# Wind-up shoeshine boy figure

**Who and why**
- Gift shops and adult collectors want a table figure that puts on a short show without batteries.
- He is a dressed boy who brushes a black boot. The buyer winds him, sets him down and watches.

**What he must do**
- Look busy: brush and boot pass each other by at least 25 mm, and he must not look like a doll with one moving limb.
- Run at least 20 s on one winding.
- Keep between 1.5 and 4 brush strokes a second throughout the run.
- Stand free on a table, also on a 5° slope, through the whole run.

**Handling**
- Winding takes no more than 100 N·mm.
- Finger and thumb may put 0.5 N·m on the key when the spring is fully wound; nothing may break.
- Holding the key, an arm or the head during the run does no harm. Neither does turning the head by hand.
- He may be gripped round the chest while running.

**Size and mass**
- Gift box: 110 mm wide, 100 mm deep, 200 mm high inside. He fits assembled, key included.
- At most 150 g.

**Surroundings**
- Dry rooms, 10 to 35 °C. Clothes must look and feel like clothes.

**Volume and cost**
- 30,000 a year.
- Works cost at most €12, with tooling spread over three years.
- Processes and suppliers are open.

---

## What the shelf and the thumb ask for

Twenty seconds at about 2.5 strokes a second is 50 strokes. The largest outside load is 0.5 N·m on the key. The motor itself works with a tenth of that, so hands size the key, arms and legs, and the show sizes the spring and brake.

## One spring, three movements

1. **The motor sits in the chest.** A motor in a base under the feet would be 18 mm thick lying flat. It would use nearly all the height left over a 180 mm boy and need push rods through both legs. In the chest, its shafts lie across the body, parallel to the shoulders. Motor, torso and neck lean forward 15°, so he stoops over his work.

2. **Both arms move, against each other.** With the brush arm alone, 30 mm of travel at 45 mm radius needs a 39° swing. I give the brush arm 30° (23 mm) and the boot arm 14° (9 mm at 36 mm). Their peaks don't quite coincide, so about 30 mm remains.

3. **The spring is a 0.2 × 8 mm strip.** At 1,200 MPa it gives 1,200 × 8 × 0.2² / 6 = 64 N·mm fully wound, and about 37 half wound. A 0.25 mm strip at that stress would reach the 100 N·mm winding limit. It lies open between the plates; a drawn barrel with a lid would cost two more pieces. A 26 mm flange on the zinc hub keeps the coils out of the teeth.

4. **The train steps up twelve times.** 48:12 and 36:12 at module 0.5 turn six spring turns into 72 strokes. A spring-steel ratchet has two pawls that drop into windows of the main wheel. They slip in winding and drive in the run. The key turns back as he works, so holding it stops him and I save a stop lever.

5. **Flyweights hold the pace.** Two more meshes turn the governor 10.8 times per stroke, or 27 times a second.
   - A fan that fits the chest, with two 10 × 15 mm blades at 12 mm radius, moves at 2 m/s. It absorbs 0.5 × 1.2 × 1.2 × 0.0003 × 2.04³ = 2 mW.
   - Four 0.5 g brass weights in a steel cup press with about 0.02 N each. At friction 0.3 and 6 mm radius they brake 4 × 0.3 × 0.021 × 6 = 0.15 N·mm, or 25 mW.
   - The half-wound spring offers 37 / (12 × 10.8) = 0.29 N·mm there. Bearings, teeth and arms take the rest.

## Wire arms and a head that follows

6. **Each arm is one 1.5 mm steel wire.** It forms a loop for the crank pin, then the rock shaft, then the core of the arm. Separate levers and rods would add pieces and joints.
   - Throws of 3.1 and 1.65 mm give the two swings.
   - I allow 4 N·mm at each shoulder and 1 at the neck. At the crank that is roughly 4 × 3.1/12.1 + 4 × 1.65/13.4 + 0.2 = 1.7 N·mm. The half-wound spring gives 37/12 = 3.1.
   - The left wire is hardened like the right one, so the boot can't be set to the brush by bending. Instead the wire ends 1.2 mm short of its socket's floor, and the boot slides along it either way.

7. **The brush arm turns the head.** The free end of its loop stands in a fork on the neck spindle and turns the head 21°. A third crank would need its own linkage. Horns on the plates stop the fork 13° either side of centre. Near a dead centre the crank can't yield to a hand on the head, so the loop must spring. I therefore harden the right wire to 42 HRC.

## Frame, legs and key

8. **Two identical plates, 0.8 mm galvanised steel, come from one die.** Five riveted pillars hold them 16.4 mm apart. Steel pivots run in oiled holes in the plates. Large holes save mass. The arm wires lie in open notches, which the neck bridge closes; its floor and deck are also the two neck bearings.

9. **One leg serves both sides, turned half round.** It is 1.2 × 13 mm strip, riveted to the plate at 54 mm height. A 10 N side push at the sole gives 540 N·mm on the 8.8 mm left beside the rivet holes: 540 / 2.11 = 256 MPa, roughly where this sheet starts to yield.

10. **A 2.5 mm steel square carries the key.** At 0.5 N·m it sees 500 / (0.208 × 2.5³) = 154 MPa, which C45 bears. The key is pressed on, without a screw.

## Skin and clothes

11. **The torso is two halves of formed 0.8 mm polystyrene, stapled.** At 30,000 a year and €12, forming moulds beat injection moulds for a hidden shell. Lugs on the plates seat it, and a shoulder on each rear lug keeps a gripping hand off the third wheel.

12. **Head, hand and brush back are PVC; boot and shoes are polystyrene.** The head is blown hollow, with a 1.1 mm wall, and its neck is bored to 23 mm for the plug. Clothes are knit and cloth; cap and apron are felt.

## How the pieces are made

- **Stamped:** plates, bridge, legs, spacers, key, ratchet, wheels, flyweights; governor cup drawn.
- **Headed from wire:** pillars, spring guard, train shafts, neck spindle, key square.
- **Bent:** arm wires, mainspring.
- **Turned and hobbed:** pinions.
- **Die-cast zinc:** hub, carrier, three cranks. Cast pins and flats save separate pieces.
- **Injection moulded:** hand, brush back, neck plug, boot, soles, uppers.
- **Blow moulded:** head. **Formed:** torso, cap crown.
- **Fabric and card:** garment panels stretched over a pad and trimmed; apron, cap peak, tie and seal die-cut.
- **Bought:** 4 rivets, 4 staples, 16 bristle tufts. There are no cables or hoses.

## Order of assembly

1. Build the arbor, shafts and governor as groups. Crimp the spacers on the arm wires, and press the neck crank and spindle together inside the bridge.
2. Stake each sole to its bare leg, cement the upper, then rivet the leg to its plate.
3. Weld the brake cup to one plate, then set guard, pillars and shafts, held by a comb. Lay on the other plate and rivet.
4. Press on the cranks, lay in the arm wires, add the bridge and twist the tabs.
5. Close and staple the torso. Pull on trousers and sweater; add apron, seal and tie.
6. Glue on hand, brush and boot, setting the boot to the brush before the glue holds, then the head. Press on the key, run one winding.

Service means opening seams and staples, and the motor is riveted. I accept that for the cost.

## Check against the brief

- **Brush travel 25 mm, more than one limb:** met, about 30 mm; both arms and the head move.
- **Run 20 s:** to be tested; estimate 54 / 2.5 = 21.6 s, on four and a half of the spring's six turns. A mean pace above 54 / 20 = 2.7 strokes a second would miss it.
- **1.5 to 4 strokes a second:** missed at the end of the run. At 2.5 strokes a second the brake takes 0.15 × 10.8 = 1.6 N·mm at the crank, and it changes with the square of the pace. With 1.7 for arms and neck, that gives 2.5 × √((64 / 12 − 1.7) / 1.6) = 3.8 at first and 2.5 × √((23.5 / 12 − 1.7) / 1.6) = 1.0 after four and a half turns. It depends on dry friction. The spring loses 9 N·mm a turn, so after five it gives the crank only (64 − 5 × 9) / 12 = 1.6 N·mm, less than the 1.7 I allow for arms and neck. A stop on the arbor must end the run after four and a half turns, or 54 strokes, at the cost of a piece or two, and the spring must be wound one and a half turns before it is fitted. That alone doesn't keep the pace above 1.5, and an earlier stop eats into the 20 s, so arm friction, spring and flyweights must be matched anew before release. Still to be worked out are how the stop counts the turns, where it fits between plate and torso, and how it bears 0.5 N·m from the key.
- **5° slope:** to be tested. The soles reach 28 mm forward and 17 mm back of the ankle line. With the mass centre 100 mm up, the slope shifts it 9 mm. Where it lies fore and aft, with both arms out in front, is still to be worked out.
- **Winding 100 N·mm:** 64 from the spring; pawl drag to be measured.
- **0.5 N·m on the key:** to be tested. The square holds and the key's socket is estimated at 0.67 N·m; hub, spring hooks and pawls aren't worked out.
- **Holding key or arm:** to be tested. A stopped boot feels about 1.2 N at mid-stroke; near the ends of its stroke it can feel more, and 4 N would bend a soft wire. So the left wire is hardened to 42 HRC, like the right one.
- **Holding or turning the head:** to be tested; at a dead centre the loop may keep a set of 0.2 mm. That is harm, so the loop must be made longer or harder until it springs right back.
- **Grip round the chest:** to be tested; about 0.45 mm stays free at the third wheel.
- **Box 110 × 100 × 200 mm:** met, about 95 × 91 × 180 mm with the brush arm raised.
- **Dry rooms, 10 to 35 °C:** to be tested; the brake cup is bare steel and runs dry.
- **Clothes like clothes:** met; they are knit, cloth and felt.
- **150 g:** to be weighed. My budget is 115 g; a first sum of the pieces gives about 132 g.
- **€12:** not costed. One plate die, one leg, three equal wheels, formed torso, staking instead of screws and no stop lever serve it.

Weak spots: a hard knock can still bend the boot arm, and a sideways push bends a leg. The leg can be bent back by hand, the hardened wire hardly.

The model below still has no arbor stop. I won't release it until that is in.

design.py (build123d, millimetres) builds the pieces and their assembly, and ends with product, the parts list, where each made piece names the folder of its shop programs. Its other words: bodies: what moves as one, the first standing still; joins: how the copies of a body hold; joints: a tree, each at 0 in the pose drawn; flexible: thin and springy; stops: copies that meet at the end of a range; loops: pins that close a linkage; couples: gears, screws, belts and cables; followers: pushed along until they touch; plucks: bent aside at the tip; springs: their two ends; order: each copy with the way it comes from, and how far; show: about six seconds of the product at work; along: threaded on before the wire is fixed; pushed: stays until it is moved on; slings: cloth or cord fast to two bodies; bends: pressed aside as the other moves; in_place: wound, tied or threaded where it sits; yearly: how many are made in a year; spec: the ratings, loads, sizes and flows of such a product; tools: tool points with their payload. Part 1 of 2:

FILE: design.py
"""Clockwork one spring rocks both arms against each other and turns the head."""
import functools
import math

from build123d import *


# ---- Stance: he stoops over his work, and motor, torso and neck share that lean
LEAN = 15
ARBOR_AT = (0, -2, 70)
BODY = Pos(ARBOR_AT) * Rot(LEAN, 0, 0)
SHOE_X, SHOE_Y = 17.5, -6.5
SHOULDER_Z = 37  # above the arbor
RIGHT_SHAFT, LEFT_SHAFT = (-1.85, SHOULDER_Z), (-6, SHOULDER_Z)

# A mark is a ridge (+) or a furrow (-) in a skin: height, half width, and the points that it runs through.

# ---- Head
# Rows: height above the neck's mouth, half width, front, back, widest line, how far the ear stands out
NECK_Z, HEAD_WALL, HEAD_TILT = 52, 1.1, 3
HEAD_ROWS = [
    (0, 12.5, -12.5, 12.5, 0, 0), (1.8, 12.5, -12.5, 12.5, 0, 0), (3.6, 12.6, -12.8, 12.6, 0, 0), (5.7, 13.3, -15, 13, 0, 0),
    (8.2, 14.6, -18.2, 13.8, -0.5, 0), (11.5, 16.4, -20.2, 15.4, -1, 0), (15, 17.7, -21, 18.8, -1, 0), (18.5, 18.6, -21.3, 22.3, -1, 2.2),
    (22, 19.3, -21.4, 24.6, 0.3, 3.8), (25.5, 20, -21.3, 25.8, 1.6, 4.5), (29, 20.7, -21.2, 26, 2, 4.2), (32.5, 21.2, -21.2, 25.4, 2, 2.8),
    (36, 21.4, -21.1, 24.2, 1.8, 0.2), (39.5, 21.2, -20.8, 22.6, 1.5, 0), (43, 20.4, -20.2, 20.6, 1, 0), (46.5, 18.8, -19.3, 17.8, 0.5, 0),
    (50, 16.2, -17.8, 13.6, -0.5, 0), (53, 12.6, -15.4, 9, -2, 0), (55.5, 8, -11.4, 3.4, -3.5, 0),
]
EAR_SPREAD = 3
FACE_MIDDLE = [
    (1.2, 2.5, (0, 32), (0, 28), (0, 23.5)),  # bridge of the nose
    (2.7, 3, (0, 25.3)),  # tip of the nose
    (0.9, 6, (0, 18.5)),  # muzzle
    (1, 1.3, (-6.8, 19.7), (0, 18.3), (6.8, 19.7)),  # upper lip
    (-1, 0.8, (-7.4, 19.7), (0, 16.7), (7.4, 19.7)),  # smile
    (1, 1.4, (-6, 17.5), (0, 15.1), (6, 17.5)),  # lower lip
    (-0.5, 1.5, (-4, 13), (0, 12.2), (4, 13)),  # dip over the chin
    (-0.3, 0.8, (0, 21.5), (0, 20.2), (0, 19)),  # philtrum
    (1, 3.8, (0, 9.6)),  # chin
]
FACE_SIDE = [
    (1.6, 1.6, (3, 24.3)),  # wing of the nose
    (-0.5, 0.8, (1.9, 23.1)),  # nostril
    (3.4, 5, (12.5, 21.5)),  # cheek
    (-0.7, 1.4, (8, 19.6)),  # dimple
    (-1.2, 4.2, (7.8, 29.8)),  # eye socket
    (1.2, 2.3, (4.6, 29.2), (9, 29), (13.4, 29.6)),  # eyeball
    (0.55, 0.8, (4, 29.8), (8.8, 32), (14, 30)),  # upper lid
    (-0.45, 0.6, (4.3, 29.3), (8.8, 31.1), (13.6, 29.7)),  # lash line
    (-0.45, 0.6, (4.3, 29), (9, 26.7), (13.6, 29.3)),  # lower lid
    (0.35, 1.4, (3, 34), (8, 35.7), (13.5, 34.8)),  # brow
]
EAR_BOWL = [(-1.5, 1.4, (19.4, 20.5), (21.7, 26.5), (22, 32)), (0.9, 1.1, (19.9, 24.5))]  # the bowl, and the flap before it
FRINGE = [
    (1.1, 1.3, (-2, 51.5), (-8, 48.2), (-13, 46.2)), (1.3, 1.5, (2, 51), (-4.9, 45.8), (-13, 44)),
    (1.3, 1.4, (6, 50), (-1.8, 44), (-11, 41.6)), (1.1, 1.2, (10, 48.5), (5.5, 46), (0.5, 44.8)),
    (1, 1.1, (-13, 48), (-15.8, 45), (-15, 41)), (1.6, 1, (-16.5, 46), (-18.8, 41.5), (-19, 34.5)),
    (0.9, 1.1, (12, 48), (12.5, 45.5), (10, 43.5)), (1.3, 1.1, (16.5, 44), (18.8, 40.5), (19.2, 35)),
]
NAPE = [(0.7, 1.4, (0.95 * x, 27), (0.9 * x, 20), (0.7 * x, 13)) for x in range(-16, 17, 4)]

# ---- Cap. Rows: height above the rim, half width, front, back
FELT = 1.2
CAP_AT, CAP_TILT = (2.8, 1.3, 91), (-30, 10, 0)
CROWN_ROWS = [(0, 25, -26.4, 29.4), (5, 23.2, -23, 27.4), (10, 20.8, -18.9, 24.9), (14, 18.5, -15.2, 22.5),  # the side
              (15.8, 17.2, -13.6, 21.2), (16.8, 15.3, -11.8, 19.3),  # the crease that the block leaves round the top
              (18.5, 10.6, -7.1, 14.5), (19.6, 4.5, -0.8, 8.3)]
PEAK_AT, PEAK_TILT, PEAK_R = (3.5, -21.2, 104.9), (27, 6, -5), 45  # its foot laps the crown's rim, and is sewn along it
PEAK_TOP = [(-22.8, -9.9), (-18, 0.6), (-9.5, 14.5), (0, 19.5), (9.5, 14.5), (18, 0.6), (22.8, -9.9)]
PEAK_FOOT = [(22.3, -12.6), (17, -6), (9, -1.7), (0, -0.6), (-9, -1.7), (-17, -6), (-22.3, -12.6)]

# Rows: height, inner and outer edge across, front, back, fullness
KNIT, SEAM_Y = 0.7, 1
SHELL_WALL, SHELL_GAP = 0.8, 0.2
SHELL_ROWS = [(z, -w, w, f, b, n) for z, w, f, b, n in [  # its shoulders close in over the linkage, up to the neck plug
    (-15, 20.5, -16.5, 17, 2.6), (-7, 21.6, -18.6, 20, 2.6), (3, 21.8, -20.1, 22, 2.6), (14, 20.6, -21, 22.2, 2.6),
    (25, 18.4, -21.4, 21.6, 2.6), (34, 17.8, -21.3, 19.8, 2.6), (39, 17.5, -19.2, 18.2, 2.6), (43, 17.2, -15.7, 17, 2.6),
    (46.8, 16.4, -13.8, 16.2, 2.4), (50.2, 14.5, -12.9, 15, 2.2)]]
SWEATER_ROWS = [(z, -w, w, f, b, n) for z, w, f, b, n in [
    (-7, 26.2, -22.6, 27, 2.8), (1, 25.8, -22.9, 26.8, 2.8), (11, 23.4, -23.1, 24.6, 2.8), (22, 20.4, -23.1, 23.6, 3),
    (31, 19.4, -23, 22.2, 3.4), (38, 19.4, -20.8, 20.2, 3.6), (43.5, 19, -16.4, 18.6, 3), (48, 16.9, -14.5, 17.5, 2.35),
    (51, 15.7, -14.2, 16.4, 2.2), (53.2, 14.1, -13.9, 14.4, 2)]]
BACK_HEM = 0  # the back of the sweater rides up over the key
CHEST_FOLDS = [(0.9, 1.6, (-15, 45), (-11, 40), (-3, 39)), (0.9, 1.6, (16, 44), (12, 40), (4, 38.5)),
               (0.8, 1.8, (-19, 30), (-19.5, 22), (-21, 14)), (1, 2, (20, 7), (22.5, 1), (23, -6))]
BACK_FOLDS = [(0.9, 2, (-14, 40), (-9, 28), (-11, 16)), (0.9, 2, (14, 40), (8, 30), (10, 16)),
              (1, 2, (-18, 4), (0, 5.5), (18, 4))]
COLLAR_AT, COLLAR_TILT, COLLAR_KNIT = (0, 0.7, 47.3), 8, 1
COLLAR_ROWS = [(z, x0, x1, -w, w, 2.2) for z, x0, x1, w in [
    (0, -18, 18, 18), (1.6, -17.8, 17.7, 17.7), (3.4, -17.6, 17, 17), (5.6, -18.4, 16.5, 16.7), (8, -20.2, 16.6, 17.1),
    (10, -21.3, 16.8, 17.4), (11.2, -21.2, 16.7, 17.5), (12, -20.7, 16.4, 17.4)]]
COLLAR_BEAD, COLLAR_STITCHES = (0.7, 0.9, 1.3), 44  # the overlocked seam round its foot: height, half width, how far up
TROUSER_SEAM = 0
HEM_STITCH = [(-0.5, 0.8, (-28, 25.5), (-14, 18.5), (0, 11.3), (14, 8.6), (28, 8.6))]  # seen from the side
TROUSER_ROWS = [(*row, 2.6) for row in [
    (5.5, 9.6, 26.6, -11, 11.5), (9.5, 8.9, 27.4, -13.4, 13.2), (14.5, 7.4, 28.8, -15.8, 15), (20, 7.3, 29, -18, 16),
    (25, 8, 28.2, -15, 14.4), (30, 7.4, 26.6, -12.8, 13.6), (35, 5, 25.8, -12.8, 16.6), (39, -1.5, 25.6, -13.6, 19.6),
    (44, -13, 25.6, -15.2, 22.4), (51, -22, 25.4, -17.2, 24.6), (59, -24.4, 25, -19.9, 25.2), (68, -24, 24, -23.2, 23.6),
    (77, -23.2, 23.2, -26.2, 21)]]
KNEE_FOLDS = {
    -1: [(-2, 1.8, (-27, 31), (-21, 22.5), (-12, 27)), (1.3, 2.2, (-28, 24), (-21, 19), (-10, 21)),
         (1, 2.5, (-20, 40), (-19.5, 33), (-19.5, 26))],
    1: [(-2, 1.8, (10, 31), (18, 24), (28, 25)), (1.3, 2, (10, 22), (19, 20.5), (28, 22)), (1.1, 2.2, (23, 41), (22.5, 34), (22, 27))]}
CALF_FOLDS = {side: [(-1.2, 1.8, (9 * side, 24), (17 * side, 27), (26 * side, 25))] for side in (-1, 1)}
KEY_HOLE_D, WIRE_HOLE_D = 7, 3.5

# ---- Sleeves, in the plane of each arm: across the body, down the arm. Rows: outer edge, inner edge, height above, depth below
RIGHT_DROOP, LEFT_DROOP = 52, 20
ARMHOLE_X, ARMHOLE_LEAN = 20.1, 4
RIGHT_SLEEVE = [
    (-ARMHOLE_X, -9, -ARMHOLE_X, 7, 8.2, 8), (-26, -6.5, -21, 11, 9.6, 8.5), (-32, 0.5, -22, 15.5, 9.8, 9), (-39, 10, -22.8, 20, 9.2, 9),
    (-45, 20.5, -23.2, 25, 8.2, 8.6), (-45.5, 30, -22.6, 29, 7.4, 8), (-39, 39.5, -20.8, 32, 7.2, 7.4), (-30, 47.3, -17.5, 33.5, 7.2, 7),
    (-22.5, 51, -14.4, 34.3, 6.8, 6.2), (-16, 53.7, -11.6, 35.2, 6.4, 6.6)]
LEFT_SLEEVE = [
    (ARMHOLE_X, -12.5, ARMHOLE_X, 8.5, 7.3, 8), (27.5, -11, 23.5, 9.5, 7.5, 8.5), (34.5, -5, 26.5, 10.5, 7, 8.5), (41, 4, 29, 12, 5.6, 8),
    (47, 12.5, 31, 13.8, 4.8, 6), (48.6, 19.5, 31.8, 15.6, 5, 5.6), (42.5, 23.8, 31.4, 17.2, 6, 6.4), (35.3, 25.4, 28.8, 19.2, 6.2, 6.5),
    (30.7, 28.1, 24.9, 22, 6.9, 5.2)]
RIGHT_FOLDS = [(-3.2, 2.6, (-29, 13), (-31, 26), (-24, 35)), (-1.6, 1.6, (-24, -4), (-25.5, 8), (-25, 21)),
               (1.2, 2.4, (-31, 5), (-39, 24), (-32, 39)), (-1, 1.5, (-33, 39), (-24, 42), (-14, 44))]
LEFT_FOLDS = [(-2.4, 2.2, (25, 3), (31, 7), (33, 16)), (1, 2.2, (28, -4), (37, 3), (41, 14)), (-0.8, 1.4, (36, 19), (41, 18.5), (46, 19))]
UNDER_FOLDS = {side: [(-1.2, 2, (27 * side, 4), (33 * side, 13), (35 * side, 22))] for side in (-1, 1)}

# ---- Apron, seen from the front: half outline from hem to bib
APRON_Y, APRON_R = -23.2, 62
APRON_EDGE = [(27, -22.5), (23.5, 13), (17.5, 18), (15.8, 36)]
SEAL_D, SEAL_T, SEAL_AT = 12, 0.3, (9.5, 29)
TIE_W, TIE_T, TIE_Z = 4, 0.5, 10.5
TIE_END, TIE_CORNERS = (21.5, -20.87), [(25, -19.6, 1.2), (24.3, 25.6, 17.5)]

# ---- Shoes. The left sole's outline, and the upper's rows: height, inset, how far the toe falls back
SOLE_OUTLINE = [(2, -22), (9.3, -18), (12.3, -9), (12.6, 0), (12.2, 9), (9.8, 19), (1, 24), (-7.8, 19.5), (-11, 9), (-12.6, -2),
                (-11.5, -11), (-6, -18.7)]
SOLE_FLOOR, SOLE_H, SOLE_RIM = 1.5, 3, 1.3
UPPER_WALL = 1
UPPER_ROWS = [(SOLE_FLOOR, 1.55, 0), (6, 1.7, 0.4), (10.5, 2, 2), (14.5, 2.6, 4.6), (18.5, 3.7, 8.4)]
UPPER_EDGE = [(-14, 17.6), (-1.5, 11.3), (14, 3.2)]  # its top edge seen from the side

# ---- Hand and brush. The hand's rows: outer edge, inner edge, half width
GRIP_AT, GRIP_TILT = (-3.7, -39.5, 69), (26, 10, 12)  # set so that the bristles sweep heel and sole of the boot, up to 1.3 mm deep
HAND_DROP, HAND_SEAT = 3, (3, 6, 14)
HAND_ROWS = [
    (-1.6, 7.2, -1.4, 6, 0.8), (-3.4, 8, -2.4, 5, 2.2), (-7, 6.6, -3.5, 3.8, 3.4), (-8.9, 2, -3.4, 1.2, 4.6),
    (-9.5, -3.8, -3.4, -2.2, 5.3), (-7, -9.2, -2.5, -4.6, 5.5), (-1.7, -11, -0.6, -5.5, 5.2), (3.2, -10, 1.8, -5.6, 4.5),
    (5.6, -8.1, 4, -5.7, 3), (6, -6.9, 5.3, -6, 1.1)]
FINGERS, FINGER_GROOVE = (-0.5, 0, 0.5), 0.2  # grooves, as shares of the hand's half width
WRIST_D, WRIST_END = 7.5, -16
BRUSH_L, BRUSH_W, BRUSH_T, BRUSH_FACE = 20, 10, 6.5, 2.7
BRUSH_PEG_D, BRUSH_PEG_L, BRUSH_SOCKET = 3.9, 3.5, 5.5  # a peg in the palm, and in the peg the arm wire's end
BRISTLE_L, BRISTLE_D, TUFT_D, TUFT_DEPTH, TUFT_PITCH, TUFT_ROW = 7, 0.5, 1.8, 3, 2.9, 2.6
TUFTS = [(0, TUFT_PITCH * (k - 2.5)) for k in range(6)] + [(x, TUFT_PITCH * k) for x in (-TUFT_ROW, TUFT_ROW) for k in range(-2, 3)]
BRUSH_ROWS = [(0, 0), (0.3, 0.15), (0.6, 0.65), (0.85, 1.6), (1, 2.8)]  # share of its thickness, inset

# ---- Boot. Rows: height above the sole, heel, toe, half width
BOOT_AT, BOOT_UP, BOOT_TOE = (8.5, -53.2, 103.5), (0.84, 0.53, -0.14), (0.14, 0.05, 0.99)
BOOT_WALL, BOOT_SOLE_T = 0.9, 0.9
FOOT_ROWS = [(BOOT_SOLE_T, -12, 12, 5.9), (3, -11.9, 11, 5.85), (5, -11.8, 9.2, 5.8), (7, -11.7, 7.4, 5.7)]
FOOT_CORE = [(0, 0), (0.28, 0.3), (0.56, 0.5), (0.84, 0.5)]  # share of its height, extra wall under the instep
BOOT_LEG_ROWS = [(7, -11.9, 7.8, 5.95), (12, -11.7, 6.7, 5.8), (18, -11.4, 5.6, 5.6), (25.5, -11.1, 4.5, 5.4)]
BOOT_WIRE_X, BOOT_BOSS_D, BOOT_BOSS_TOP, BOOT_SPIGOT = -2.5, 3.6, 15, 1.2
SOCKET_D, SOCKET_DEPTH = 1.6, 8  # for the arm wires
PLUG_H, PLUG_WALL, PLUG_BOSS_D, PLUG_HOLE = 3, 1.2, 6.4, 6
NECK_BORE_D, NECK_BORE_L, NAPE_NOTCH_D, NAPE_NOTCH_Z, PLUG_KEY = 23, 3.3, 3, 0.8, (2.4, 1.4)

# ---- Spring motor. Places are (toward the back, up, toward the key) from the arbor
TRAIN = BODY * Plane.YZ.location
SHEET_T, BEND_R, PLATE_IN, END_PLAY = 0.8, 0.8, 8.2, 0.15
PLATE_OUT, THRUST_AT = PLATE_IN + SHEET_T, PLATE_IN - END_PLAY
SHAFT_D, COLLAR_D, PIVOT_D, PIVOT_OUT, PLAY, PRESS, LEAD = 2, 2.5, 1.5, 0.8, 0.1, 0.04, 0.3
MODULE, SHIFT, BACKLASH = 0.5, 0.3, 0.05
MAIN_TEETH, WHEEL_TEETH, PINION_TEETH, GOVERNOR_TEETH = 48, 36, 12, 10
MAIN_T, WHEEL_T, PINION_L, SPIGOT_D, BEAD_D, BEAD_T = 0.8, 0.6, 2.8, 3.6, 4.6, 0.3
NOTCHES, NOTCH_W, NOTCH_R = 3, 0.8, 2.2  # in each wheel's bore; the staked spigot fills them


def polar(centre, distance, angle):
    return centre[0] + distance * math.cos(math.radians(angle)), centre[1] + distance * math.sin(math.radians(angle))


def bearing(a, b):
    return math.degrees(math.atan2(b[1] - a[1], b[0] - a[0]))


FIRST_SPAN, SPAN, LAST_SPAN = (MODULE * (a + b) / 2 for a, b in ((MAIN_TEETH, PINION_TEETH), (WHEEL_TEETH, PINION_TEETH),
                                                                 (WHEEL_TEETH, GOVERNOR_TEETH)))
LEVER, THIRD_BEARING, GOVERNOR_BEARING = 12, -30, 84
ARBOR, CRANK = (0, 0), (0, SHOULDER_Z - LEVER)
SECOND = polar(ARBOR, FIRST_SPAN, 90 + math.degrees(math.acos((FIRST_SPAN ** 2 + CRANK[1] ** 2 - SPAN ** 2) / (2 * FIRST_SPAN * CRANK[1]))))
THIRD = polar(CRANK, SPAN, THIRD_BEARING)
GOVERNOR = polar(THIRD, LAST_SPAN, GOVERNOR_BEARING)
PINION_AT = [1.5, 2.8, 4.1, 5.1]  # each is pressed up to the collar of its shaft
PILLARS = [(-10.5, -10.5), (10.5, -10.5), (14.5, 3), (-14.5, 3), (-10, 31.5)]
PILLAR_D, TENON_D, TENON_HEAD_D, TENON_HEAD_T = 3, 2, 3, 0.5
GUARD, GUARD_D, GUARD_END = polar(ARBOR, 14.7, 95), PILLAR_D, -0.3  # keeps the spent spring off the second shaft
PLATE_TOP, NOTCH_FLARE = SHOULDER_Z + 1.4, 20
DECK_Z, HORN = 48, (3.4, 7.9)  # a horn on each plate carries the bridge's deck and stops the neck
PLATE_EDGE = [(-13.5, PLATE_TOP), (-13.5, 24), (-17.6, 13), (-17.6, 0), (-13.4, -13), (-8.5, -18.6), (3.5, -21), (13.6, -12.6), (17.6, 0),
              (17.6, 30), (HORN[1], DECK_Z), (HORN[0], DECK_Z), (HORN[0], PLATE_TOP)]
OIL_HOLES, OIL_HOLE_D = [(-8.5, 21.5), (-4.5, 31), (3, 31), (4, 18.7), (11.5, 11), (-12, 10.5)], 6  # they also lighten the plates
SPRING_HOLES, SPRING_HOLE_R = 6, 8.2
LUG_Z, LUG_W, LUG_REACH, LUG_HOLE_D = 17, 2.4, (-21.2, 22.2), 2.8  # lugs that seat the motor in the torso
LUG_STEP_Y, LUG_STEP_W = 19.7, 5  # the shoulder of the rear lug, which keeps the torso's back off the third wheel
TABS, TAB_W, TAB_H, TAB_TWIST = [(-11, PLATE_TOP), (sum(HORN) / 2, DECK_Z)], 2.4, 1.6, 50
SQUARE, SQUARE_R, KEY_SHAFT_END = 2.5, 0.5, 37
KEY_HEAD_D, KEY_HEAD_T, KEY_POINT, KEY_POINT_ANGLE = 4.4, 0.9, 2.2, 20  # the key shaft is headed and pointed like a square nail
JOURNAL_D, DRUM_D, FLANGE_D, BOSS_D, SEAT_D, SEAT_FLATS = 5, 11, 26, 9, 7, 5.8
FLANGE_FROM, FLANGE_TO, BOSS_TO, HUB_END, HUB_BEAD_D, HUB_BEAD_T = 0.15, 0.9, 1.9, 9.6, 7.2, 0.4
GROOVE_W, GROOVE_BEARING = 1.1, 45
POCKET_R, POCKET_W, POCKET_ARC, POCKET_DEPTH = 3.45, 1.6, (78, 212), 6.4
MAIN_AT = BOSS_TO + PLAY
RATCHET_AT, RATCHET_T, RATCHET_HUB_R = MAIN_AT + MAIN_T + PLAY, 0.4, 5.2
PAWL_R, PAWL_W, PAWL_ARC, PAWL_TIP, PAWL_DROP, PAWL_BEND_R = 7.6, 2.2, 95, 2.4, 14, 1.6
PAWL_ROOT, PAWL_Y = 3, 7.4
WINDOWS, WINDOW_W, WINDOW_FROM = 6, 3.2, -0.5
SPRING_T, SPRING_W, SPRING_AT, COILS = 0.2, 8, -4.05, 14
HOOK_R, HOOK_L, EYE_WRAP = 0.95, 2.2, 290
CUP_R, CUP_T, CUP_H, CUP_FILLET, CUP_HOLE_D = 6.4, 0.4, 5.4, 0.9, 3
CARRIER_R, CARRIER_T, CARRIER_HUB_D, CARRIER_AT = 4.9, 1, 3.2, -7.5
WEIGHT_IN, WEIGHT_OUT, WEIGHT_T, WEIGHT_ARC, WEIGHT_PIN, WEIGHT_PIN_D = 1.85, 5.7, 1.5, (-128, 33), 3.85, 1.3
WEIGHT_HEAD_D, WEIGHT_HEAD_T, WEIGHT_SWING = 2, 0.4, [-3.7, 4.4]  # in to the carrier's hub, out to the cup
WEIGHT_LAYERS = 2  # blanks side by side on each pin, since one of their joint thickness can't be pierced so finely

# ---- Linkage. The long crank rocks the brush arm from the key's side, the short one the boot arm from the other
WIRE_D, PIN_D, LOOP_R, LOOP_X = 1.5, 1.9, 1.85, 12.8
THROW = {-1: 3.1, 1: 1.65}
CRANK_ANGLE = {-1: 15, 1: 195}
CRANK_R, CRANK_T, CRANK_HOLE, CRANK_PIN_L = 2.8, 2.5, 1.9, 2.7
CRANK_SEAT_D, CRANK_FLAT = 1.7, 0.5  # its knurl passes through the plate's bearing; the two flats face opposite ways and time the arms
LOOP_REACH, FINGER_U, FINGER_Z = 16.3, -2.4, (41.6, 47.4)  # the right loop's free end stands up as a finger in the neck's fork
SPACER_T, SPACER_SEAM = 0.6, 0.15
FORK_Z, DECK_W, DECK_BACK, DECK_FRONT, DECK_EARS = 45.4, 13, 9.8, -3.6, (2.8, 8.4)
FLOOR_W, FLOOR_FROM, FLOOR_TO = 21.4, -13.8, HORN[0] - 0.4
NECK_HUB_D, NECK_ARM_D, NECK_ARM_ROOT, NECK_TAIL = 5.6, 2.6, 3.2, 10.2
PRONG_D, FORK_R, FORK_X, FORK_END = 1.6, 1.85, 12.3, 14.3
SPINDLE_D, SPINDLE_SEAT_D, SPINDLE_FROM = 3.5, 3, 38.2  # the seat's knurl passes through the deck's bearing
SEAT_FLAT, PLUG_FLAT = 1.1, 1.2  # two flats on one side of the spindle set the face against the fork
ELBOW = {-1: [(-26, 0, 0), (-36, -28, 0)], 1: [(28, 0, 0), (43, -17, 0)]}

# ---- Legs: their line seen from the front, from the motor down to the foot
LEG_W, LEG_T, LEG_Y, LEG_X, FOOT_X, LEG_RIVET_Z, LEG_HOLE_Y, RIVET_D = 13, 1.2, 0, 17.5, 26, 54, 3.5, 2
LEG_LINE = [(PLATE_OUT + LEG_T / 2, 57.5), (PLATE_OUT + LEG_T / 2, 48), (LEG_X, 38), (LEG_X, SOLE_FLOOR + LEG_T / 2),
            (FOOT_X, SOLE_FLOOR + LEG_T / 2)]
SHIN_SLOT_L, SHIN_SLOT_W, SHIN_SLOT_Z = 24, 5.5, 18
PEG_X, PEG_D, PEG_HEAD_D, PEG_HEAD_T = 23, 2.2, 3.6, 0.7  # the foot turns outward, so that the staking tip comes straight down
STAPLE_Z, STAPLE_W, STAPLE_D, ARMHOLE = (-9, 21), 8, 0.5, (-3, SHOULDER_Z, 11)

# ---- Key: two wings, and between them three bands pressed down and up in turn to a closed socket for the 2.5 mm square
KEY_X, KEY_TURN, KEY_T, KEY_BEND_R, KEY_GRIP = 27.2, -29, 1, 0.5, 0.08
KEY_BANDS = [(0, 1.7, -1), (2.7, 5.9, 1), (6.9, 8.6, -1)]  # from, to, which way
WING_ROOT = 3
WING_EDGE = [(0, WING_ROOT), (0.8, 8), (4, 11.6), (8.5, 12.4), (12.2, 9.6), (12.2, 5.4), (8.6, WING_ROOT)]


# ================================================================ Lines and skins
UP = (Align.CENTER, Align.CENTER, Align.MIN)


def bent_line(corners):
    """Straights and arcs through corners, each given as its place followed by its radius."""
    points, edges = [Vector(*c[:-1]) for c in corners], []
    here = points[0]
    for before, corner, after, (*_, radius) in zip(points, points[1:], points[2:], corners[1:]):
        come, go = (corner - before).normalized(), (after - corner).normalized()
        back = radius * math.tan(math.radians(come.get_angle(go)) / 2)
        if (corner - come * back - here).length > 1e-6:
            edges.append(Edge.make_line(here, corner - come * back))
        here = corner + go * back
        edges.append(Edge.make_tangent_arc(corner - come * back, come, here))
    return edges + [Edge.make_line(here, points[-1])]


def band(edges, thickness):
    """The section of a strip whose middle follows those straights and arcs in the XY plane."""
    def beside(edge, way):
        a, b, c = (edge @ t + (edge % t).cross(Vector(0, 0, way * thickness / 2)) for t in (0, 0.5, 1))
        return Edge.make_line(a, c) if edge.geom_type == GeomType.LINE else Edge.make_three_point_arc(a, b, c)
    left, right = ([beside(edge, way) for edge in edges] for way in (-1, 1))
    return Face(Wire([*left, *right, Edge.make_line(left[0] @ 0, right[0] @ 0), Edge.make_line(left[-1] @ 1, right[-1] @ 1)]))


def strip(corners, thickness):
    return band(bent_line(corners), thickness)


def along(rows, s):
    """The row at s, from 0 to 1, on a smooth curve through the rows."""
    k = min(int(s * (len(rows) - 1)), len(rows) - 2)
    t, b, c = s * (len(rows) - 1) - k, rows[k], rows[k + 1]
    a = rows[k - 1] if k else [2 * p - q for p, q in zip(b, c)]
    d = rows[k + 2] if k + 2 < len(rows) else [2 * q - p for p, q in zip(b, c)]
    return [q + t / 2 * (r - p + t * (2 * p - 5 * q + 4 * r - w + t * (3 * (q - r) + w - p))) for p, q, r, w in zip(a, b, c, d)]


@functools.cache
def stroke(points, count=40):
    """Points on a mark's line, each with its share of the mark's size, which fades toward both ends."""
    return [(*along(points, k / count), 0.4 + 0.6 * math.sin(math.pi * k / count))
            for k in range(count + 1)] if points[1:] else [(*points[0], 1)]


def relief(marks, u, v):
    """How far the marks raise the skin at (u, v)."""
    total = 0
    for height, width, *points in marks:
        if all(min(c) - 3 * width < p < max(c) + 3 * width for p, c in zip((u, v), zip(*points))):
            total += height * max(share * math.exp(-((u - a) ** 2 + (v - b) ** 2) / (share * width ** 2)) for a, b,
                                  share in stroke(tuple(points)))
    return total


def oval(angle, fullness):
    """A point on the unit oval: fullness 2 is a circle, more is squarer."""
    c, s = math.cos(angle), math.sin(angle)
    r = (abs(c) ** fullness + abs(s) ** fullness) ** (-1 / fullness)
    return r * c, r * s


def under(surface, s, angle, wall, step=0.01):
    """The point a wall's thickness under the surface, in the plane of its section."""
    here, left, right = surface(s, angle), surface(s, math.pi), surface(s, 0)
    square = (right - left).cross(surface(s, math.pi / 2) - left).normalized()
    across = surface(s, angle + 4 * step) - surface(s, angle - 4 * step)
    normal = across.cross(surface(min(s + step, 1), angle) - surface(max(s - step, 0), angle)).normalized()
    inward = square.cross(across).normalized()
    return here + inward * wall / max(abs(normal.dot(inward)), 0.35)


def curve(points, closed=False):
    return Edge.make_spline(points, periodic=closed, parameters=list(range(len(points) + closed)))


def panel_lines(surface, wall, sections, count=28, crowd=1):
    """Outer and inner line of each section of a half shell, from seam to seam. With crowd over 1 they lie closer at its start."""
    angles, lines = [math.pi * k / count for k in range(count + 1)], []
    for s in ((k / sections) ** crowd for k in range(sections + 1)):
        outer, inner = [surface(s, a) for a in angles], [under(surface, s, a, wall) for a in angles]
        way = (outer[-1] - outer[0]).normalized()
        for end in (0, -1):
            inner[end] = outer[end] + way * (inner[end] - outer[end]).dot(way)
        lines.append((outer, inner))
    return lines


def stitched(lines, rise):
    """Those lines where a seam lifts the cloth, or draws it in, by rise(point)."""
    shifts = [[(o - i).normalized() * rise(o) for o, i in zip(*pair)] for pair in lines]
    return [[[p + shift for p, shift in zip(line, row)] for line in pair] for pair, row in zip(lines, shifts)]


def panel_sections(lines):
    return [Face(Wire([curve(o), Edge.make_line(o[-1], i[-1]), curve(i[::-1]), Edge.make_line(i[0], o[0])])) for o, i in lines]


def upright(rows, seam, half, marks=(), side=1, start=0, draft=0):
    """The front (half -1) or back (1) of an upright body, as a surface over height and angle."""
    def surface(s, angle):
        z, x0, x1, front, back, fullness = along(rows, start + s * (1 - start))
        c, rise = oval(angle, fullness)
        x = side * ((x0 + x1) / 2 + (x1 - x0) / 2 * c * (1 - draft * rise))
        depth = abs((front if half < 0 else back) - seam)
        return Vector(x, seam + half * rise * (depth + relief(marks, x, z)), z)
    return surface


def bent(rows, half, marks, frame, fullness=2.2):
    """The upper (half 1) or lower (-1) side of a sleeve, which bends in its seam's plane. Its first section leans off the body."""
    def surface(s, angle):
        u0, v0, u1, v1, *heights = along(rows, s)
        c, rise = oval(angle, fullness)
        u, v = (u0 + u1 + (u0 - u1) * c) / 2, (v0 + v1 + (v0 - v1) * c) / 2
        height = rise * (heights[0 if half > 0 else -1] + relief(marks, u, v))
        lean = height * math.tan(math.radians(ARMHOLE_LEAN)) * max(1 - 3 * s, 0) ** 2
        return frame.to_local_coords(Vector(u + math.copysign(lean, rows[0][0]), -v, half * height))
    return surface


# ================================================================ Head and cap
FACE = FACE_MIDDLE + FACE_SIDE + [(h, w, *((-x, z) for x, z in points)) for h, w, *points in FACE_SIDE] + FRINGE


def skull(s, angle):
    """The bare head, without face, ears or hair."""
    z, half_w, front, back, widest, _ = along(HEAD_ROWS, s)
    c, rise = oval(angle, 2 + (0.32 - 0.13 * math.sin(angle)) * min(max(z - PLUG_H, 0) / 13, 1))
    return Vector(c * half_w, widest + rise * (back - widest if rise > 0 else widest - front), z)


def head_point(s, angle, wall=0):
    """A point on the head's outside, or a wall's thickness under it. All relief stands along the mould's pull, which is y."""
    *_, widest, ear = along(HEAD_ROWS, s)
    x, y, z = under(skull, s, angle, wall) if wall else skull(s, angle)
    rise, tilt = math.sin(angle), math.tan(math.radians(HEAD_TILT))
    ear = max(ear - 0.15 * wall, 0)
    x += math.cos(angle) * min(ear * math.exp(-((y + wall * math.sin(a) - widest) / EAR_SPREAD) ** 2) + wall * (1 - math.cos(a))
                               for a in (-0.9, -0.6, -0.3, 0, 0.3, 0.6, 0.9))
    probes = [(0, 0, 0)] + [(*polar((0, 0), 0.6 * wall, a), 0.2 * wall) for a in range(0, 360, 90) if wall]
    lift = min(relief(NAPE if rise > 0 else FACE, x + u, z + tilt * x + v) + sag for u, v, sag in probes) * math.tanh(2.5 * rise)
    bowl = relief(EAR_BOWL, abs(x), z) * math.tanh(min(y - widest, 0) / 2)
    return Vector(x + tilt * max(z - PLUG_H, 0), y + lift + bowl, z)


def flatted(d, flat, turn=0):
    """A round with one flat, which faces +x before it is turned."""
    with BuildSketch() as section:
        Circle(d / 2)
        with Locations(Rot(0, 0, turn) * Pos(flat, 0)):
            Rectangle(d, d, align=(Align.MIN, Align.CENTER), mode=Mode.SUBTRACT)
    return section.face()


def make_neck_plug():
    """Closes the head's mouth, with a key for the notch in the nape."""
    neck_r, r, boss = HEAD_ROWS[0][1], NECK_BORE_D / 2 - PLAY, PLUG_BOSS_D / 2
    socket = Pos(0, 0, -PLUG_WALL) * flatted(SPINDLE_D + PLAY, PLUG_FLAT + PLAY / 2, 90)
    with BuildPart() as plug:
        with BuildSketch(Plane.XZ):
            Polygon((0, -PLUG_WALL), (neck_r, -PLUG_WALL), (neck_r, -PLAY), (r, -PLAY), (r - 0.05, PLUG_H - LEAD), (r - LEAD, PLUG_H),
                    (r - PLUG_WALL + 0.1, PLUG_H),
                    (r - PLUG_WALL, 0), (boss, 0), (boss - 0.15, PLUG_HOLE), (0, PLUG_HOLE), align=None)
            fillet(vertices().filter_by(lambda v: abs(v.Y) < 0.01), PLUG_WALL / 3)
        revolve(axis=Axis.Z)
        with Locations((0, r, -PLAY)):
            Box(PLUG_KEY[0], 1.8, PLUG_KEY[1] + PLAY, align=UP)
        extrude(socket, PLUG_HOLE, dir=(0, 0, 1), mode=Mode.SUBTRACT)
        chamfer(faces().sort_by(Axis.Z)[0].inner_wires()[0].edges(), LEAD)
    return plug.part


def head_angles(count):
    """Angles round the head from the nape, closer together over the face."""
    return [t - math.pi / 2 - 0.35 * math.sin(t) for t in (math.tau * k / count - math.pi for k in range(count))]


@functools.cache
def head_outside(sections=85):
    rings = [Face(Wire(curve([head_point(k / sections, a) for a in head_angles(160)], True))) for k in range(sections + 1)]
    with BuildPart() as head:
        loft(rings)
    return head.part


NECK_HOLES = [((0, 0, 0), (0, 0, 1), NECK_BORE_D, NECK_BORE_L), ((0, HEAD_ROWS[0][1], NAPE_NOTCH_Z), (0, -1, 0), NAPE_NOTCH_D, 3)]


def make_head(sections=64):
    """Hollow vinyl head with its face, ears and locks in relief. The neck is bored to size for the plug, and notched for its key."""
    rings = [Face(Wire(curve([head_point(0.97 * k / sections, a, HEAD_WALL) for a in head_angles(100)], True)))
             for k in range(sections + 1)]
    with BuildPart() as head:
        add(head_outside())
        loft(rings, mode=Mode.SUBTRACT)
        for at, way, d, depth in NECK_HOLES:
            with Locations(Plane(at, z_dir=way)):
                Cylinder(d / 2, depth, align=UP, mode=Mode.SUBTRACT)
    return head.part


def ring(z, half_w, front, back, inset=0, fullness=2.2):
    """An oval face at height z."""
    spots = (oval(math.tau * k / 24, fullness) for k in range(24))
    return Face(Wire(curve([Vector((half_w - inset) * c, (front + back) / 2 + ((back - front) / 2 - inset) * s, z) for c, s in spots],
                           True)))


def crown_rings(inset=0):
    """The crown's sections, or those that lie an inset under its skin."""
    rings = []
    for s in (k / 21 for k in range(22)):
        (z, *sizes), a, b = along(CROWN_ROWS, s), along(CROWN_ROWS, max(s - 0.02, 0)), along(CROWN_ROWS, min(s + 0.02, 1))
        slope = math.atan2(a[1] - b[1], b[0] - a[0]) if s else 0
        rings.append(ring(z - inset * math.sin(slope), *sizes, inset * math.cos(slope)))
    return rings


def make_cap_crown():
    outside, inside = crown_rings(), crown_rings(FELT)
    with BuildPart() as crown:
        loft(outside)
        loft(inside, mode=Mode.SUBTRACT)
    return crown.part


def curved_sheet(outline, radius, thickness):
    """Sheet with that outline as seen from the front, curved about an upright axis behind it. Its back touches the origin."""
    bow = Edge.make_circle(radius, Plane((0, radius, -100)), 181, 359)
    window = Solid.extrude(Plane.XZ.offset(5) * outline, (0, radius + 5, 0))
    back = (Face.extrude(bow, (0, 0, 200)) & window).faces()[0]
    return Solid.thicken(back, thickness if back.normal_at().Y < 0 else -thickness)


def peak_outline():
    with BuildSketch() as outline:
        with BuildLine():
            top, foot = Spline(PEAK_TOP), Spline(PEAK_FOOT)
            Line(top @ 1, foot @ 0)
            Line(foot @ 1, top @ 0)
        make_face()
    return outline.face()


def make_cap_peak():
    felt = curved_sheet(peak_outline(), PEAK_R, FELT)
    with BuildPart() as peak:
        add(felt)
    return peak.part


# ================================================================ Clothes. Side -1 is his right, half -1 the front
ARM = {side: BODY * Pos(0, *shaft) * Rot(droop - LEAN, 0, 0)
       for side, shaft, droop in ((-1, RIGHT_SHAFT, RIGHT_DROOP), (1, LEFT_SHAFT, LEFT_DROOP))}
SLEEVE_ROWS = {-1: RIGHT_SLEEVE, 1: LEFT_SLEEVE}
CUFF = {side: Plane((u0, -v0, 0), x_dir=(u1 - u0, v0 - v1, 0), z_dir=(0, 0, 1)) for side,
        (*_, (u0, v0, u1, v1, _, _)) in SLEEVE_ROWS.items()}
OPENINGS = [(1, *ARBOR, KEY_HOLE_D), (-1, *ARMHOLE), (1, *ARMHOLE)]  # side, y, z, diameter
TROUSER_HOLE = (1, *ARBOR_AT[1:], KEY_HOLE_D)


def sweater_lines(half):
    start = 0 if half < 0 else (BACK_HEM - SWEATER_ROWS[0][0]) / (SWEATER_ROWS[1][0] - SWEATER_ROWS[0][0]) / (len(SWEATER_ROWS) - 1)
    return panel_lines(upright(SWEATER_ROWS, SEAM_Y, half, CHEST_FOLDS if half < 0 else BACK_FOLDS, start=start), KNIT, 40, 40)


def side_holes(holes):
    return [Solid.make_cylinder(d / 2, 30, Plane((10 * side, y, z), z_dir=(side, 0, 0))) for side, y, z, d in holes]


def make_sweater(half):
    sections, holes = panel_sections(sweater_lines(half)), side_holes(OPENINGS)
    with BuildPart() as sweater:
        loft(sections)
        add(holes, mode=Mode.SUBTRACT)
    return sweater.part


def collar_lines(half):
    def overlock(p):
        height, width, z = COLLAR_BEAD
        return height * math.exp(-((p.Z - z) / width) ** 2) * (0.65 + 0.35 * math.cos(COLLAR_STITCHES * math.atan2(p.Y, p.X)))
    return stitched(panel_lines(upright(COLLAR_ROWS, 0, half), COLLAR_KNIT, 21, 2 * COLLAR_STITCHES, 1.2), overlock)


def make_collar(half):
    """Half of the roll collar, whose slack stands out at his right."""
    sections = panel_sections(collar_lines(half))
    with BuildPart() as collar:
        loft(sections)
    return collar.part


def sleeve_lines(side, half):
    folds = {-1: RIGHT_FOLDS, 1: LEFT_FOLDS}[side] if half > 0 else UNDER_FOLDS[side]
    return panel_lines(bent(SLEEVE_ROWS[side], half, folds, CUFF[side]), KNIT, 36)


def sleeve_hole(side):
    """Where the arm wire enters the sleeve, in the sleeve's coordinates."""
    return Plane(CUFF[side].location.inverse() * Plane((side * (ARMHOLE_X - 1), 0, 0), z_dir=(side, 0, 0)).location)


def make_sleeve(side, half):
    """Upper (half 1) or under (-1) panel of a sleeve. Its shoulder end is closed, with a hole for the arm wire"""
    lines = sleeve_lines(side, half)
    sections, root = panel_sections(lines), [inner + (outer - inner) * 0.4 for outer, inner in zip(*lines[0])]
    end = Face(Wire([curve(root), Edge.make_line(root[-1], root[0])]))
    with BuildPart() as sleeve:
        loft(sections)
        extrude(end, KNIT, dir=-sleeve_hole(side).z_dir)
        with Locations(sleeve_hole(side)):
            Cylinder(WIRE_HOLE_D / 2, 2, align=UP, mode=Mode.SUBTRACT)
    return sleeve.part


def trouser_lines(side, half):
    surface = upright(TROUSER_ROWS, TROUSER_SEAM, half, (KNEE_FOLDS if half < 0 else CALF_FOLDS)[side], side)
    return stitched(panel_lines(surface, KNIT, 64, 40, 1.3), lambda p: relief(HEM_STITCH, p.Y, p.Z))


def make_trousers(side, half):
    """One of the four panels, which meet at the side seams, the inseams and the middle."""
    sections, holes = panel_sections(trouser_lines(side, half)), side_holes([TROUSER_HOLE])
    with BuildPart() as trousers:
        loft(sections)
        split(bisect_by=Plane.YZ, keep=Keep.TOP if side > 0 else Keep.BOTTOM)
        if side > 0:
            add(holes, mode=Mode.SUBTRACT)
    return trousers.part


def apron_outline():
    with BuildSketch() as outline:
        Polygon(*APRON_EDGE, *((-x, z) for x, z in reversed(APRON_EDGE)), align=None)
        fillet(outline.vertices(), 0.8)
    return outline.face()


def make_apron():
    felt = curved_sheet(apron_outline(), APRON_R, FELT)
    with BuildPart() as apron:
        add(felt)
    return apron.part


def make_seal():
    paper = curved_sheet(Face(Wire.make_circle(SEAL_D / 2)), APRON_R + FELT, SEAL_T)
    with BuildPart() as seal:
        add(paper)
    return seal.part


def tie_line():
    """Corners of the tie's line round the waist, each with its radius."""
    half = [(*TIE_END, 0), *TIE_CORNERS]
    return half + [(-x, y, r) for x, y, r in reversed(half)]


def make_tie():
    section = strip(tie_line(), TIE_T)
    with BuildPart() as tie:
        extrude(section, TIE_W / 2, both=True)
    return tie.part


def torso_surface(half):
    return upright(SHELL_ROWS, SEAM_Y + half * SHELL_GAP / 2, half, draft=0.03)


def torso_lines(half):
    return panel_lines(torso_surface(half), SHELL_WALL, 27)


def staple_x(z):
    """The torso's half width at that height."""
    return min((along(SHELL_ROWS, k / 200) for k in range(201)), key=lambda row: abs(row[0] - z))[2]


def torso_holes(half):
    """Start, direction, diameter and depth of the openings, the staples' holes and the seats of the motor's lugs."""
    return ([((25 * side, y, z), (-side, 0, 0), d, 14) for side, y, z, d in OPENINGS]
            + [((side * (staple_x(z) + 1), SEAM_Y + half * STAPLE_W / 2, z), (-side, 0, 0), STAPLE_D + PLAY, 3) for side in (-1, 1)
               for z in STAPLE_Z]
            + [((side * (PLATE_IN + SHEET_T / 2), 25 * half, LUG_Z), (0, -half, 0), LUG_HOLE_D, 14) for side in (-1, 1)])


def make_torso(half):
    """Half of the shell."""
    sections = panel_sections(torso_lines(half))
    with BuildPart() as torso:
        loft(sections)
        for at, way, d, depth in torso_holes(half):
            with Locations(Plane(at, z_dir=way)):
                Cylinder(d / 2, depth, align=UP, mode=Mode.SUBTRACT)
    return torso.part


def make_staple():
    """Clinched; its crown lies on the XY plane."""
    r, half, under_wall = STAPLE_D / 2, STAPLE_W / 2, -SHELL_WALL - 0.75
    path = Wire(bent_line([(0, 1.2 - half, under_wall, 0), (0, -half, under_wall, 0.3), (0, -half, r, 0.3), (0, half, r, 0.3),
                           (0, half, under_wall, 0.3), (0, half - 1.2, under_wall, 0)]))
    with BuildPart() as staple:
        with BuildSketch(Plane(path @ 0, z_dir=path % 0)):
            Circle(r)
        sweep(path=path)
    return staple.part


# ================================================================ Shoes
def last(side, z, inset=0, toe=0):
    """The sole's outline at height z, drawn in by an inset, with its toe set back."""
    points, nose = [], SOLE_OUTLINE[0][1]
    for before, (x, y), after in zip(SOLE_OUTLINE[-1:] + SOLE_OUTLINE, SOLE_OUTLINE, SOLE_OUTLINE[1:] + SOLE_OUTLINE):
        inward = Vector(before[1] - after[1], after[0] - before[0]).normalized() * inset
        points.append(Vector(side * (x + inward.X), y + inward.Y + toe * max(y / nose, 0), z))
    return Face(Wire(curve(points[6:] + points[:6], True)))


def upper_body(side, wall=0):
    """The solid that the upper's outside encloses, or its inside."""
    sections = [last(side, z, inset + wall, toe * (1 + 0.05 * wall)) for z, inset, toe in UPPER_ROWS]
    with BuildPart() as body:
        loft(sections)
    return body.part


def upper_trim():
    """All that lies over the upper's top edge and behind its rear ends."""
    (y0, z0), *_, (y1, z1) = UPPER_EDGE
    with BuildPart() as trim:
        with BuildSketch(Plane.YZ):
            with BuildLine():
                Spline(UPPER_EDGE)
                Polyline((y1, z1), (y1 + 0.3, 0), (40, 0), (40, 30), (-30, 30), (-30, z0), (y0, z0))
            make_face()
        extrude(amount=20, both=True)
    return trim.part


def make_upper(side):
    outside, inside, trim = upper_body(side), upper_body(side, UPPER_WALL), upper_trim()
    with BuildPart() as upper:
        add(outside)
        add([inside, trim], mode=Mode.SUBTRACT)
    return upper.part

def make_sole(side, staked=True):
    """A tray with a rim round the upper, and two pegs that are staked over the leg's foot."""
    tray = last(side, SOLE_FLOOR, SOLE_RIM)
    head_d, head_t = (PEG_HEAD_D, PEG_HEAD_T) if staked else (PEG_D, PEG_HEAD_T * (PEG_HEAD_D / PEG_D) ** 2)
    rim = [last(side, 0, 0.45), last(side, SOLE_H / 4, 0.1), last(side, SOLE_H / 2), last(side, SOLE_H * 3 / 4, 0.1),
           last(side, SOLE_H, 0.45)]
    with BuildPart() as sole:
        loft(rim)
        extrude(tray, SOLE_H, dir=(0, 0, 1), mode=Mode.SUBTRACT)
        with Locations(*((side * (PEG_X - SHOE_X), LEG_Y - SHOE_Y + y, SOLE_FLOOR) for y in (-LEG_HOLE_Y, LEG_HOLE_Y))):
            Cylinder(PEG_D / 2, LEG_T, align=UP)
            with Locations((0, 0, LEG_T)):
                Cylinder(head_d / 2, head_t, align=UP)
    return sole.part


# ================================================================ Hand, brush and boot
GRIP = Pos(GRIP_AT) * Rot(*GRIP_TILT)
BOOT = Plane(BOOT_AT, x_dir=BOOT_TOE, z_dir=BOOT_UP).location
PALM_X = BRUSH_FACE - BRUSH_T
HAND_HOLES = [((PALM_X, 0, 0), (-1, 0, 0), BRUSH_PEG_D + PLAY, BRUSH_PEG_L + PLAY),
              ((WRIST_END, 0, 0), (1, 0, 0), SOCKET_D, PALM_X - WRIST_END - 2)]


def hand_body():
    """A cupped hand, from the thumb round the palm to the finger tips. Its seam is the XY plane."""
    sections = []
    for k in range(19):
        u0, v0, u1, v1, half_w = along(HAND_ROWS, k / 18)
        middle, out, points = Vector(u0 + u1, v0 + v1) / 2, Vector(u0 - u1, v0 - v1) / 2, []
        for c, s in (oval(math.pi * j / 28, 2.3) for j in range(29)):
            groove = sum(math.exp(-((s - at) / 0.14) ** 2) for at in FINGERS) * min(max(k - 9, 0) / 2, 1) * min(out.length / 1.5, 1)
            points.append(middle + out * c * (1 - (c > 0) * FINGER_GROOVE * groove / out.length) + Vector(0, 0, half_w * s))
        sections.append(Face(Wire([curve(points), Edge.make_line(points[-1], points[0])])))
    with BuildPart() as hand:
        loft(sections)
        mirror(about=Plane.XY)
        with BuildSketch(Plane.YZ.offset(WRIST_END)):
            Circle(WRIST_D / 2)
        extrude(amount=-WRIST_END - 7)
        with Locations((PALM_X, 0, 0)):  # seat for the brush
            Box(*HAND_SEAT, align=(Align.MIN, Align.CENTER, Align.CENTER), mode=Mode.SUBTRACT)
    return hand.part


def make_hand():
    """The arm wire runs right through it, into the brush's peg."""
    body = hand_body()
    with BuildPart() as hand:
        add(body)
        for at, way, d, depth in HAND_HOLES:
            with Locations(Plane(at, z_dir=way)):
                Cylinder(d / 2, depth, align=UP, mode=Mode.SUBTRACT)
                with Locations((0, 0, depth)):
                    Cone(d / 2, 0, 0.3 * d, align=UP, mode=Mode.SUBTRACT)
    return hand.part


def make_brush_back():
    """Its face, with the tuft holes, lies on the XY plane. The peg on its back is glued into the palm and over the arm wire."""
    sections = [ring(-BRUSH_T * f, BRUSH_W / 2, -BRUSH_L / 2, BRUSH_L / 2, inset, 2.6) for f, inset in BRUSH_ROWS]
    with BuildPart() as back:
        loft(sections)
        with Locations(*TUFTS):
            Hole(TUFT_D / 2, TUFT_DEPTH)
        with Locations((0, -HAND_DROP, -BRUSH_T - BRUSH_PEG_L)):
            Cylinder(BRUSH_PEG_D / 2, BRUSH_PEG_L, align=UP)
            Cylinder(SOCKET_D / 2, BRUSH_SOCKET, align=UP, mode=Mode.SUBTRACT)
        chamfer(faces().sort_by(Axis.Z)[0].edges(), LEAD)
    return back.part


def make_tuft():
    with BuildPart() as tuft:
        with BuildSketch(Plane.XY.offset(-TUFT_DEPTH)):
            Circle(TUFT_D / 2)
        extrude(amount=TUFT_DEPTH + 0.3)
        for turn, out in [(0, 0)] + [(60 * k, 0.6) for k in range(6)]:
            with Locations(Rot(0, 0, turn) * Pos(out, 0, 0.1) * Rot(0, 7 * out, 0)):
                Cylinder(BRISTLE_D / 2, BRISTLE_L - 0.1, align=UP)
    return tuft.part


def boot_ring(z, heel, toe, half_w, inset=0):
    return ring(z, half_w, heel, toe, inset).rotate(Axis.Z, -90)


def boot_spigot(z, play=0):
    """The outline on which the boot's leg sits over its foot: the leg's inside at the spigot's top."""
    share = BOOT_SPIGOT / (BOOT_LEG_ROWS[1][0] - BOOT_LEG_ROWS[0][0])
    return boot_ring(z, *along(BOOT_LEG_ROWS[:2], share)[1:], BOOT_WALL + play)


def make_boot_sole():
    outline, lip = boot_ring(0, *FOOT_ROWS[0][1:]), boot_ring(BOOT_SOLE_T, *FOOT_ROWS[0][1:], BOOT_WALL + 0.35)
    with BuildPart() as sole:
        extrude(outline, BOOT_SOLE_T, dir=(0, 0, 1))
        extrude(lip, 0.5, dir=(0, 0, 1))
    return sole.part


def make_boot_foot():
    """Open under the sole; its top carries the spigot for the leg and the boss for the arm wire."""
    top = FOOT_ROWS[-1][0]
    outside = [boot_ring(*row) for row in FOOT_ROWS]
    inside = []
    for s, instep in FOOT_CORE:
        z, heel, toe, half_w = along(FOOT_ROWS, s)
        inside.append(boot_ring(z, heel, toe - instep, half_w, BOOT_WALL))
    spigot = boot_spigot(top, PLAY) - boot_spigot(top, PLAY + BOOT_WALL)
    with BuildPart() as foot:
        loft(outside)
        loft(inside, mode=Mode.SUBTRACT)
        extrude(spigot, BOOT_SPIGOT, dir=(0, 0, 1))
        with BuildSketch(Plane.XY.offset(top)):
            with Locations((BOOT_WIRE_X, 0)):
                Circle(BOOT_BOSS_D / 2 + 0.15)
        extrude(amount=BOOT_BOSS_TOP - top, taper=1)
        with Locations((BOOT_WIRE_X, 0, BOOT_BOSS_TOP)):
            Hole(SOCKET_D / 2, SOCKET_DEPTH - 0.5)
    return foot.part


def boot_leg_body(wall=0):
    sections = [boot_ring(*row, wall) for row in BOOT_LEG_ROWS]
    with BuildPart() as body:
        loft(sections)
    return body.part


def make_boot_leg():
    outside, inside = boot_leg_body(), boot_leg_body(BOOT_WALL)
    with BuildPart() as leg:
        add(outside)
        add(inside, mode=Mode.SUBTRACT)
    return leg.part


# ================================================================ Motor frame and legs
LEG_RIVETS = [tuple((TRAIN.inverse() * Pos(0, LEG_Y + y, LEG_RIVET_Z)).position)[:2] for y in (-LEG_HOLE_Y, LEG_HOLE_Y)]
FROM_FOOT = (Align.CENTER, Align.MIN)


def make_plate(twisted=True):
    """Both side plates are alike. The arm wires lie in its notches, and its tabs are twisted over the bridge's floor and deck."""
    notch_r = (WIRE_D + PLAY) / 2
    flank = polar((0, 0), notch_r, -NOTCH_FLARE)
    mouth = polar(flank, 3, 90 - NOTCH_FLARE)
    with BuildPart() as plate:
        with BuildSketch():
            Polygon(*PLATE_EDGE, align=None)
            fillet(vertices().filter_by(lambda v: v.Y < PLATE_TOP - 1), 3)
            fillet(vertices().sort_by_distance((HORN[0], PLATE_TOP, 0))[0], 0.4)
            with Locations((sum(LUG_REACH) / 2, LUG_Z)):
                RectangleRounded(LUG_REACH[1] - LUG_REACH[0], LUG_W, 0.5)
            with Locations((LUG_STEP_Y / 2, LUG_Z)):
                RectangleRounded(LUG_STEP_Y, LUG_STEP_W, 0.4)
            with Locations(*TABS):
                Rectangle(TAB_W, SHEET_T + TAB_H * (not twisted), align=FROM_FOOT)
            with Locations(RIGHT_SHAFT, LEFT_SHAFT):
                Circle(notch_r, mode=Mode.SUBTRACT)
                Polygon(flank, mouth, (-mouth[0], mouth[1]), (-flank[0], flank[1]), align=None, mode=Mode.SUBTRACT)
            for places, d in (([ARBOR], JOURNAL_D), ([SECOND, THIRD, GOVERNOR], PIVOT_D), ([CRANK], SHAFT_D), ([*PILLARS, GUARD], TENON_D),
                              (LEG_RIVETS, RIVET_D)):
                with Locations(*places):
                    Circle((d + PLAY) / 2, mode=Mode.SUBTRACT)
            with Locations(*OIL_HOLES, *PolarLocations(SPRING_HOLE_R, SPRING_HOLES, 30).locations):
                Circle(OIL_HOLE_D / 2, mode=Mode.SUBTRACT)
        extrude(amount=SHEET_T)
        if twisted:
            with Locations(*(Pos(u, v + SHEET_T + TAB_H / 2, SHEET_T / 2) * Rot(0, TAB_TWIST, 0) for u, v in TABS)):
                Box(TAB_W, TAB_H, SHEET_T)
    return plate.part


def both_ends(half):
    """The profile whose lower half mirrors that upper one."""
    return [(r, -z) for r, z in reversed(half)] + half


def pointed(d, end, lead=LEAD):
    """The chamfered upper end of a profile."""
    return [(d / 2, end - lead), (d / 2 - lead, end), (0, end)]


def pillar_profile(riveted=True):
    head_r, top = TENON_HEAD_D / 2, PLATE_OUT + TENON_HEAD_T
    head = [(TENON_D / 2, PLATE_OUT), (head_r, PLATE_OUT), (head_r, top), (0, top)]
    point = pointed(TENON_D, PLATE_OUT + TENON_HEAD_T * (TENON_HEAD_D / TENON_D) ** 2 + LEAD / 2, 1.5 * LEAD)
    return both_ends([(PILLAR_D / 2, PLATE_IN), (TENON_D / 2, PLATE_IN), *(head if riveted else point)])


def turned(profile):
    with BuildPart() as piece:
        with BuildSketch(Plane.XZ):
            Polygon(*profile, align=None)
        revolve(axis=Axis.Z)
    return piece.part


def make_pillar(riveted=True):
    return turned(pillar_profile(riveted))


def guard_profile(riveted=True):
    """One tenon of a pillar under a short stud, with its shoulder at z = -1."""
    foot = [(r, z + PLATE_IN - 1) for r, z in pillar_profile(riveted) if z < 0]
    top = PLATE_IN + GUARD_END - 1
    return foot + [(GUARD_D / 2, top - 0.4), (GUARD_D / 2 - 0.4, top), (0, top)]


def make_guard(riveted=True):
    return turned(guard_profile(riveted))


def make_rivet():
    """Solid rivet 2 mm, as set through plate and leg."""
    grip, head_r, head_t = SHEET_T + LEG_T, 1.75, 1.2
    with BuildPart() as rivet:
        Cylinder(RIVET_D / 2, grip, align=(Align.CENTER, Align.CENTER, Align.MAX))
        with BuildSketch(Plane.XZ):
            with BuildLine():
                ThreePointArc((head_r, 0), (0.6 * head_r, 0.75 * head_t), (0, head_t))
                Polyline((0, head_t), (0, 0), (head_r, 0))
            make_face()
        dome = revolve(axis=Axis.Z)
        mirror(dome, Plane.XY.offset(-grip / 2))
    return rivet.part


def rounded_at(points, radius):
    return [(*p, radius) for p in points]


BRIDGE_LINE = rounded_at([(FLOOR_FROM, PLATE_TOP + SHEET_T / 2), (DECK_BACK, PLATE_TOP + SHEET_T / 2), (DECK_BACK, DECK_Z + SHEET_T / 2),
                          (DECK_FRONT, DECK_Z + SHEET_T / 2)], BEND_R + SHEET_T / 2)


def bridge_ears(start, end, tab):
    """A part of the bridge that reaches out over both plates, with the slots for their tabs."""
    with BuildSketch() as ears:
        with Locations((0, start)):
            RectangleRounded(FLOOR_W, end - start, 0.8, align=FROM_FOOT)
        with Locations(*((side * (PLATE_IN + SHEET_T / 2), tab[0]) for side in (-1, 1))):
            Rectangle(SHEET_T + PLAY, TAB_W + PLAY, mode=Mode.SUBTRACT)
    return ears.sketch


BRIDGE_EARS = [(FLOOR_FROM, FLOOR_TO, TABS[0]), (*DECK_EARS, TABS[1])]


def make_bridge():
    """Its floor shuts the notches over the arm wires. Floor and deck are the neck's two bearings, and each is tabbed to both plates."""
    section = Plane.YZ * strip(BRIDGE_LINE, SHEET_T)
    ears = [Pos(0, 0, tab[1]) * bridge_ears(start, end, tab) for start, end, tab in BRIDGE_EARS]
    with BuildPart() as bridge:
        extrude(section, DECK_W / 2, both=True)
        for pair in ears:
            extrude(pair, SHEET_T, dir=(0, 0, 1))
        with Locations((0, 0, DECK_Z + SHEET_T)):
            Hole((SHAFT_D + PLAY) / 2)
            Hole((SPINDLE_D + PLAY) / 2, SHEET_T)
    return bridge.part


LEG_CORNERS = rounded_at(LEG_LINE, 1.5 * LEG_T)
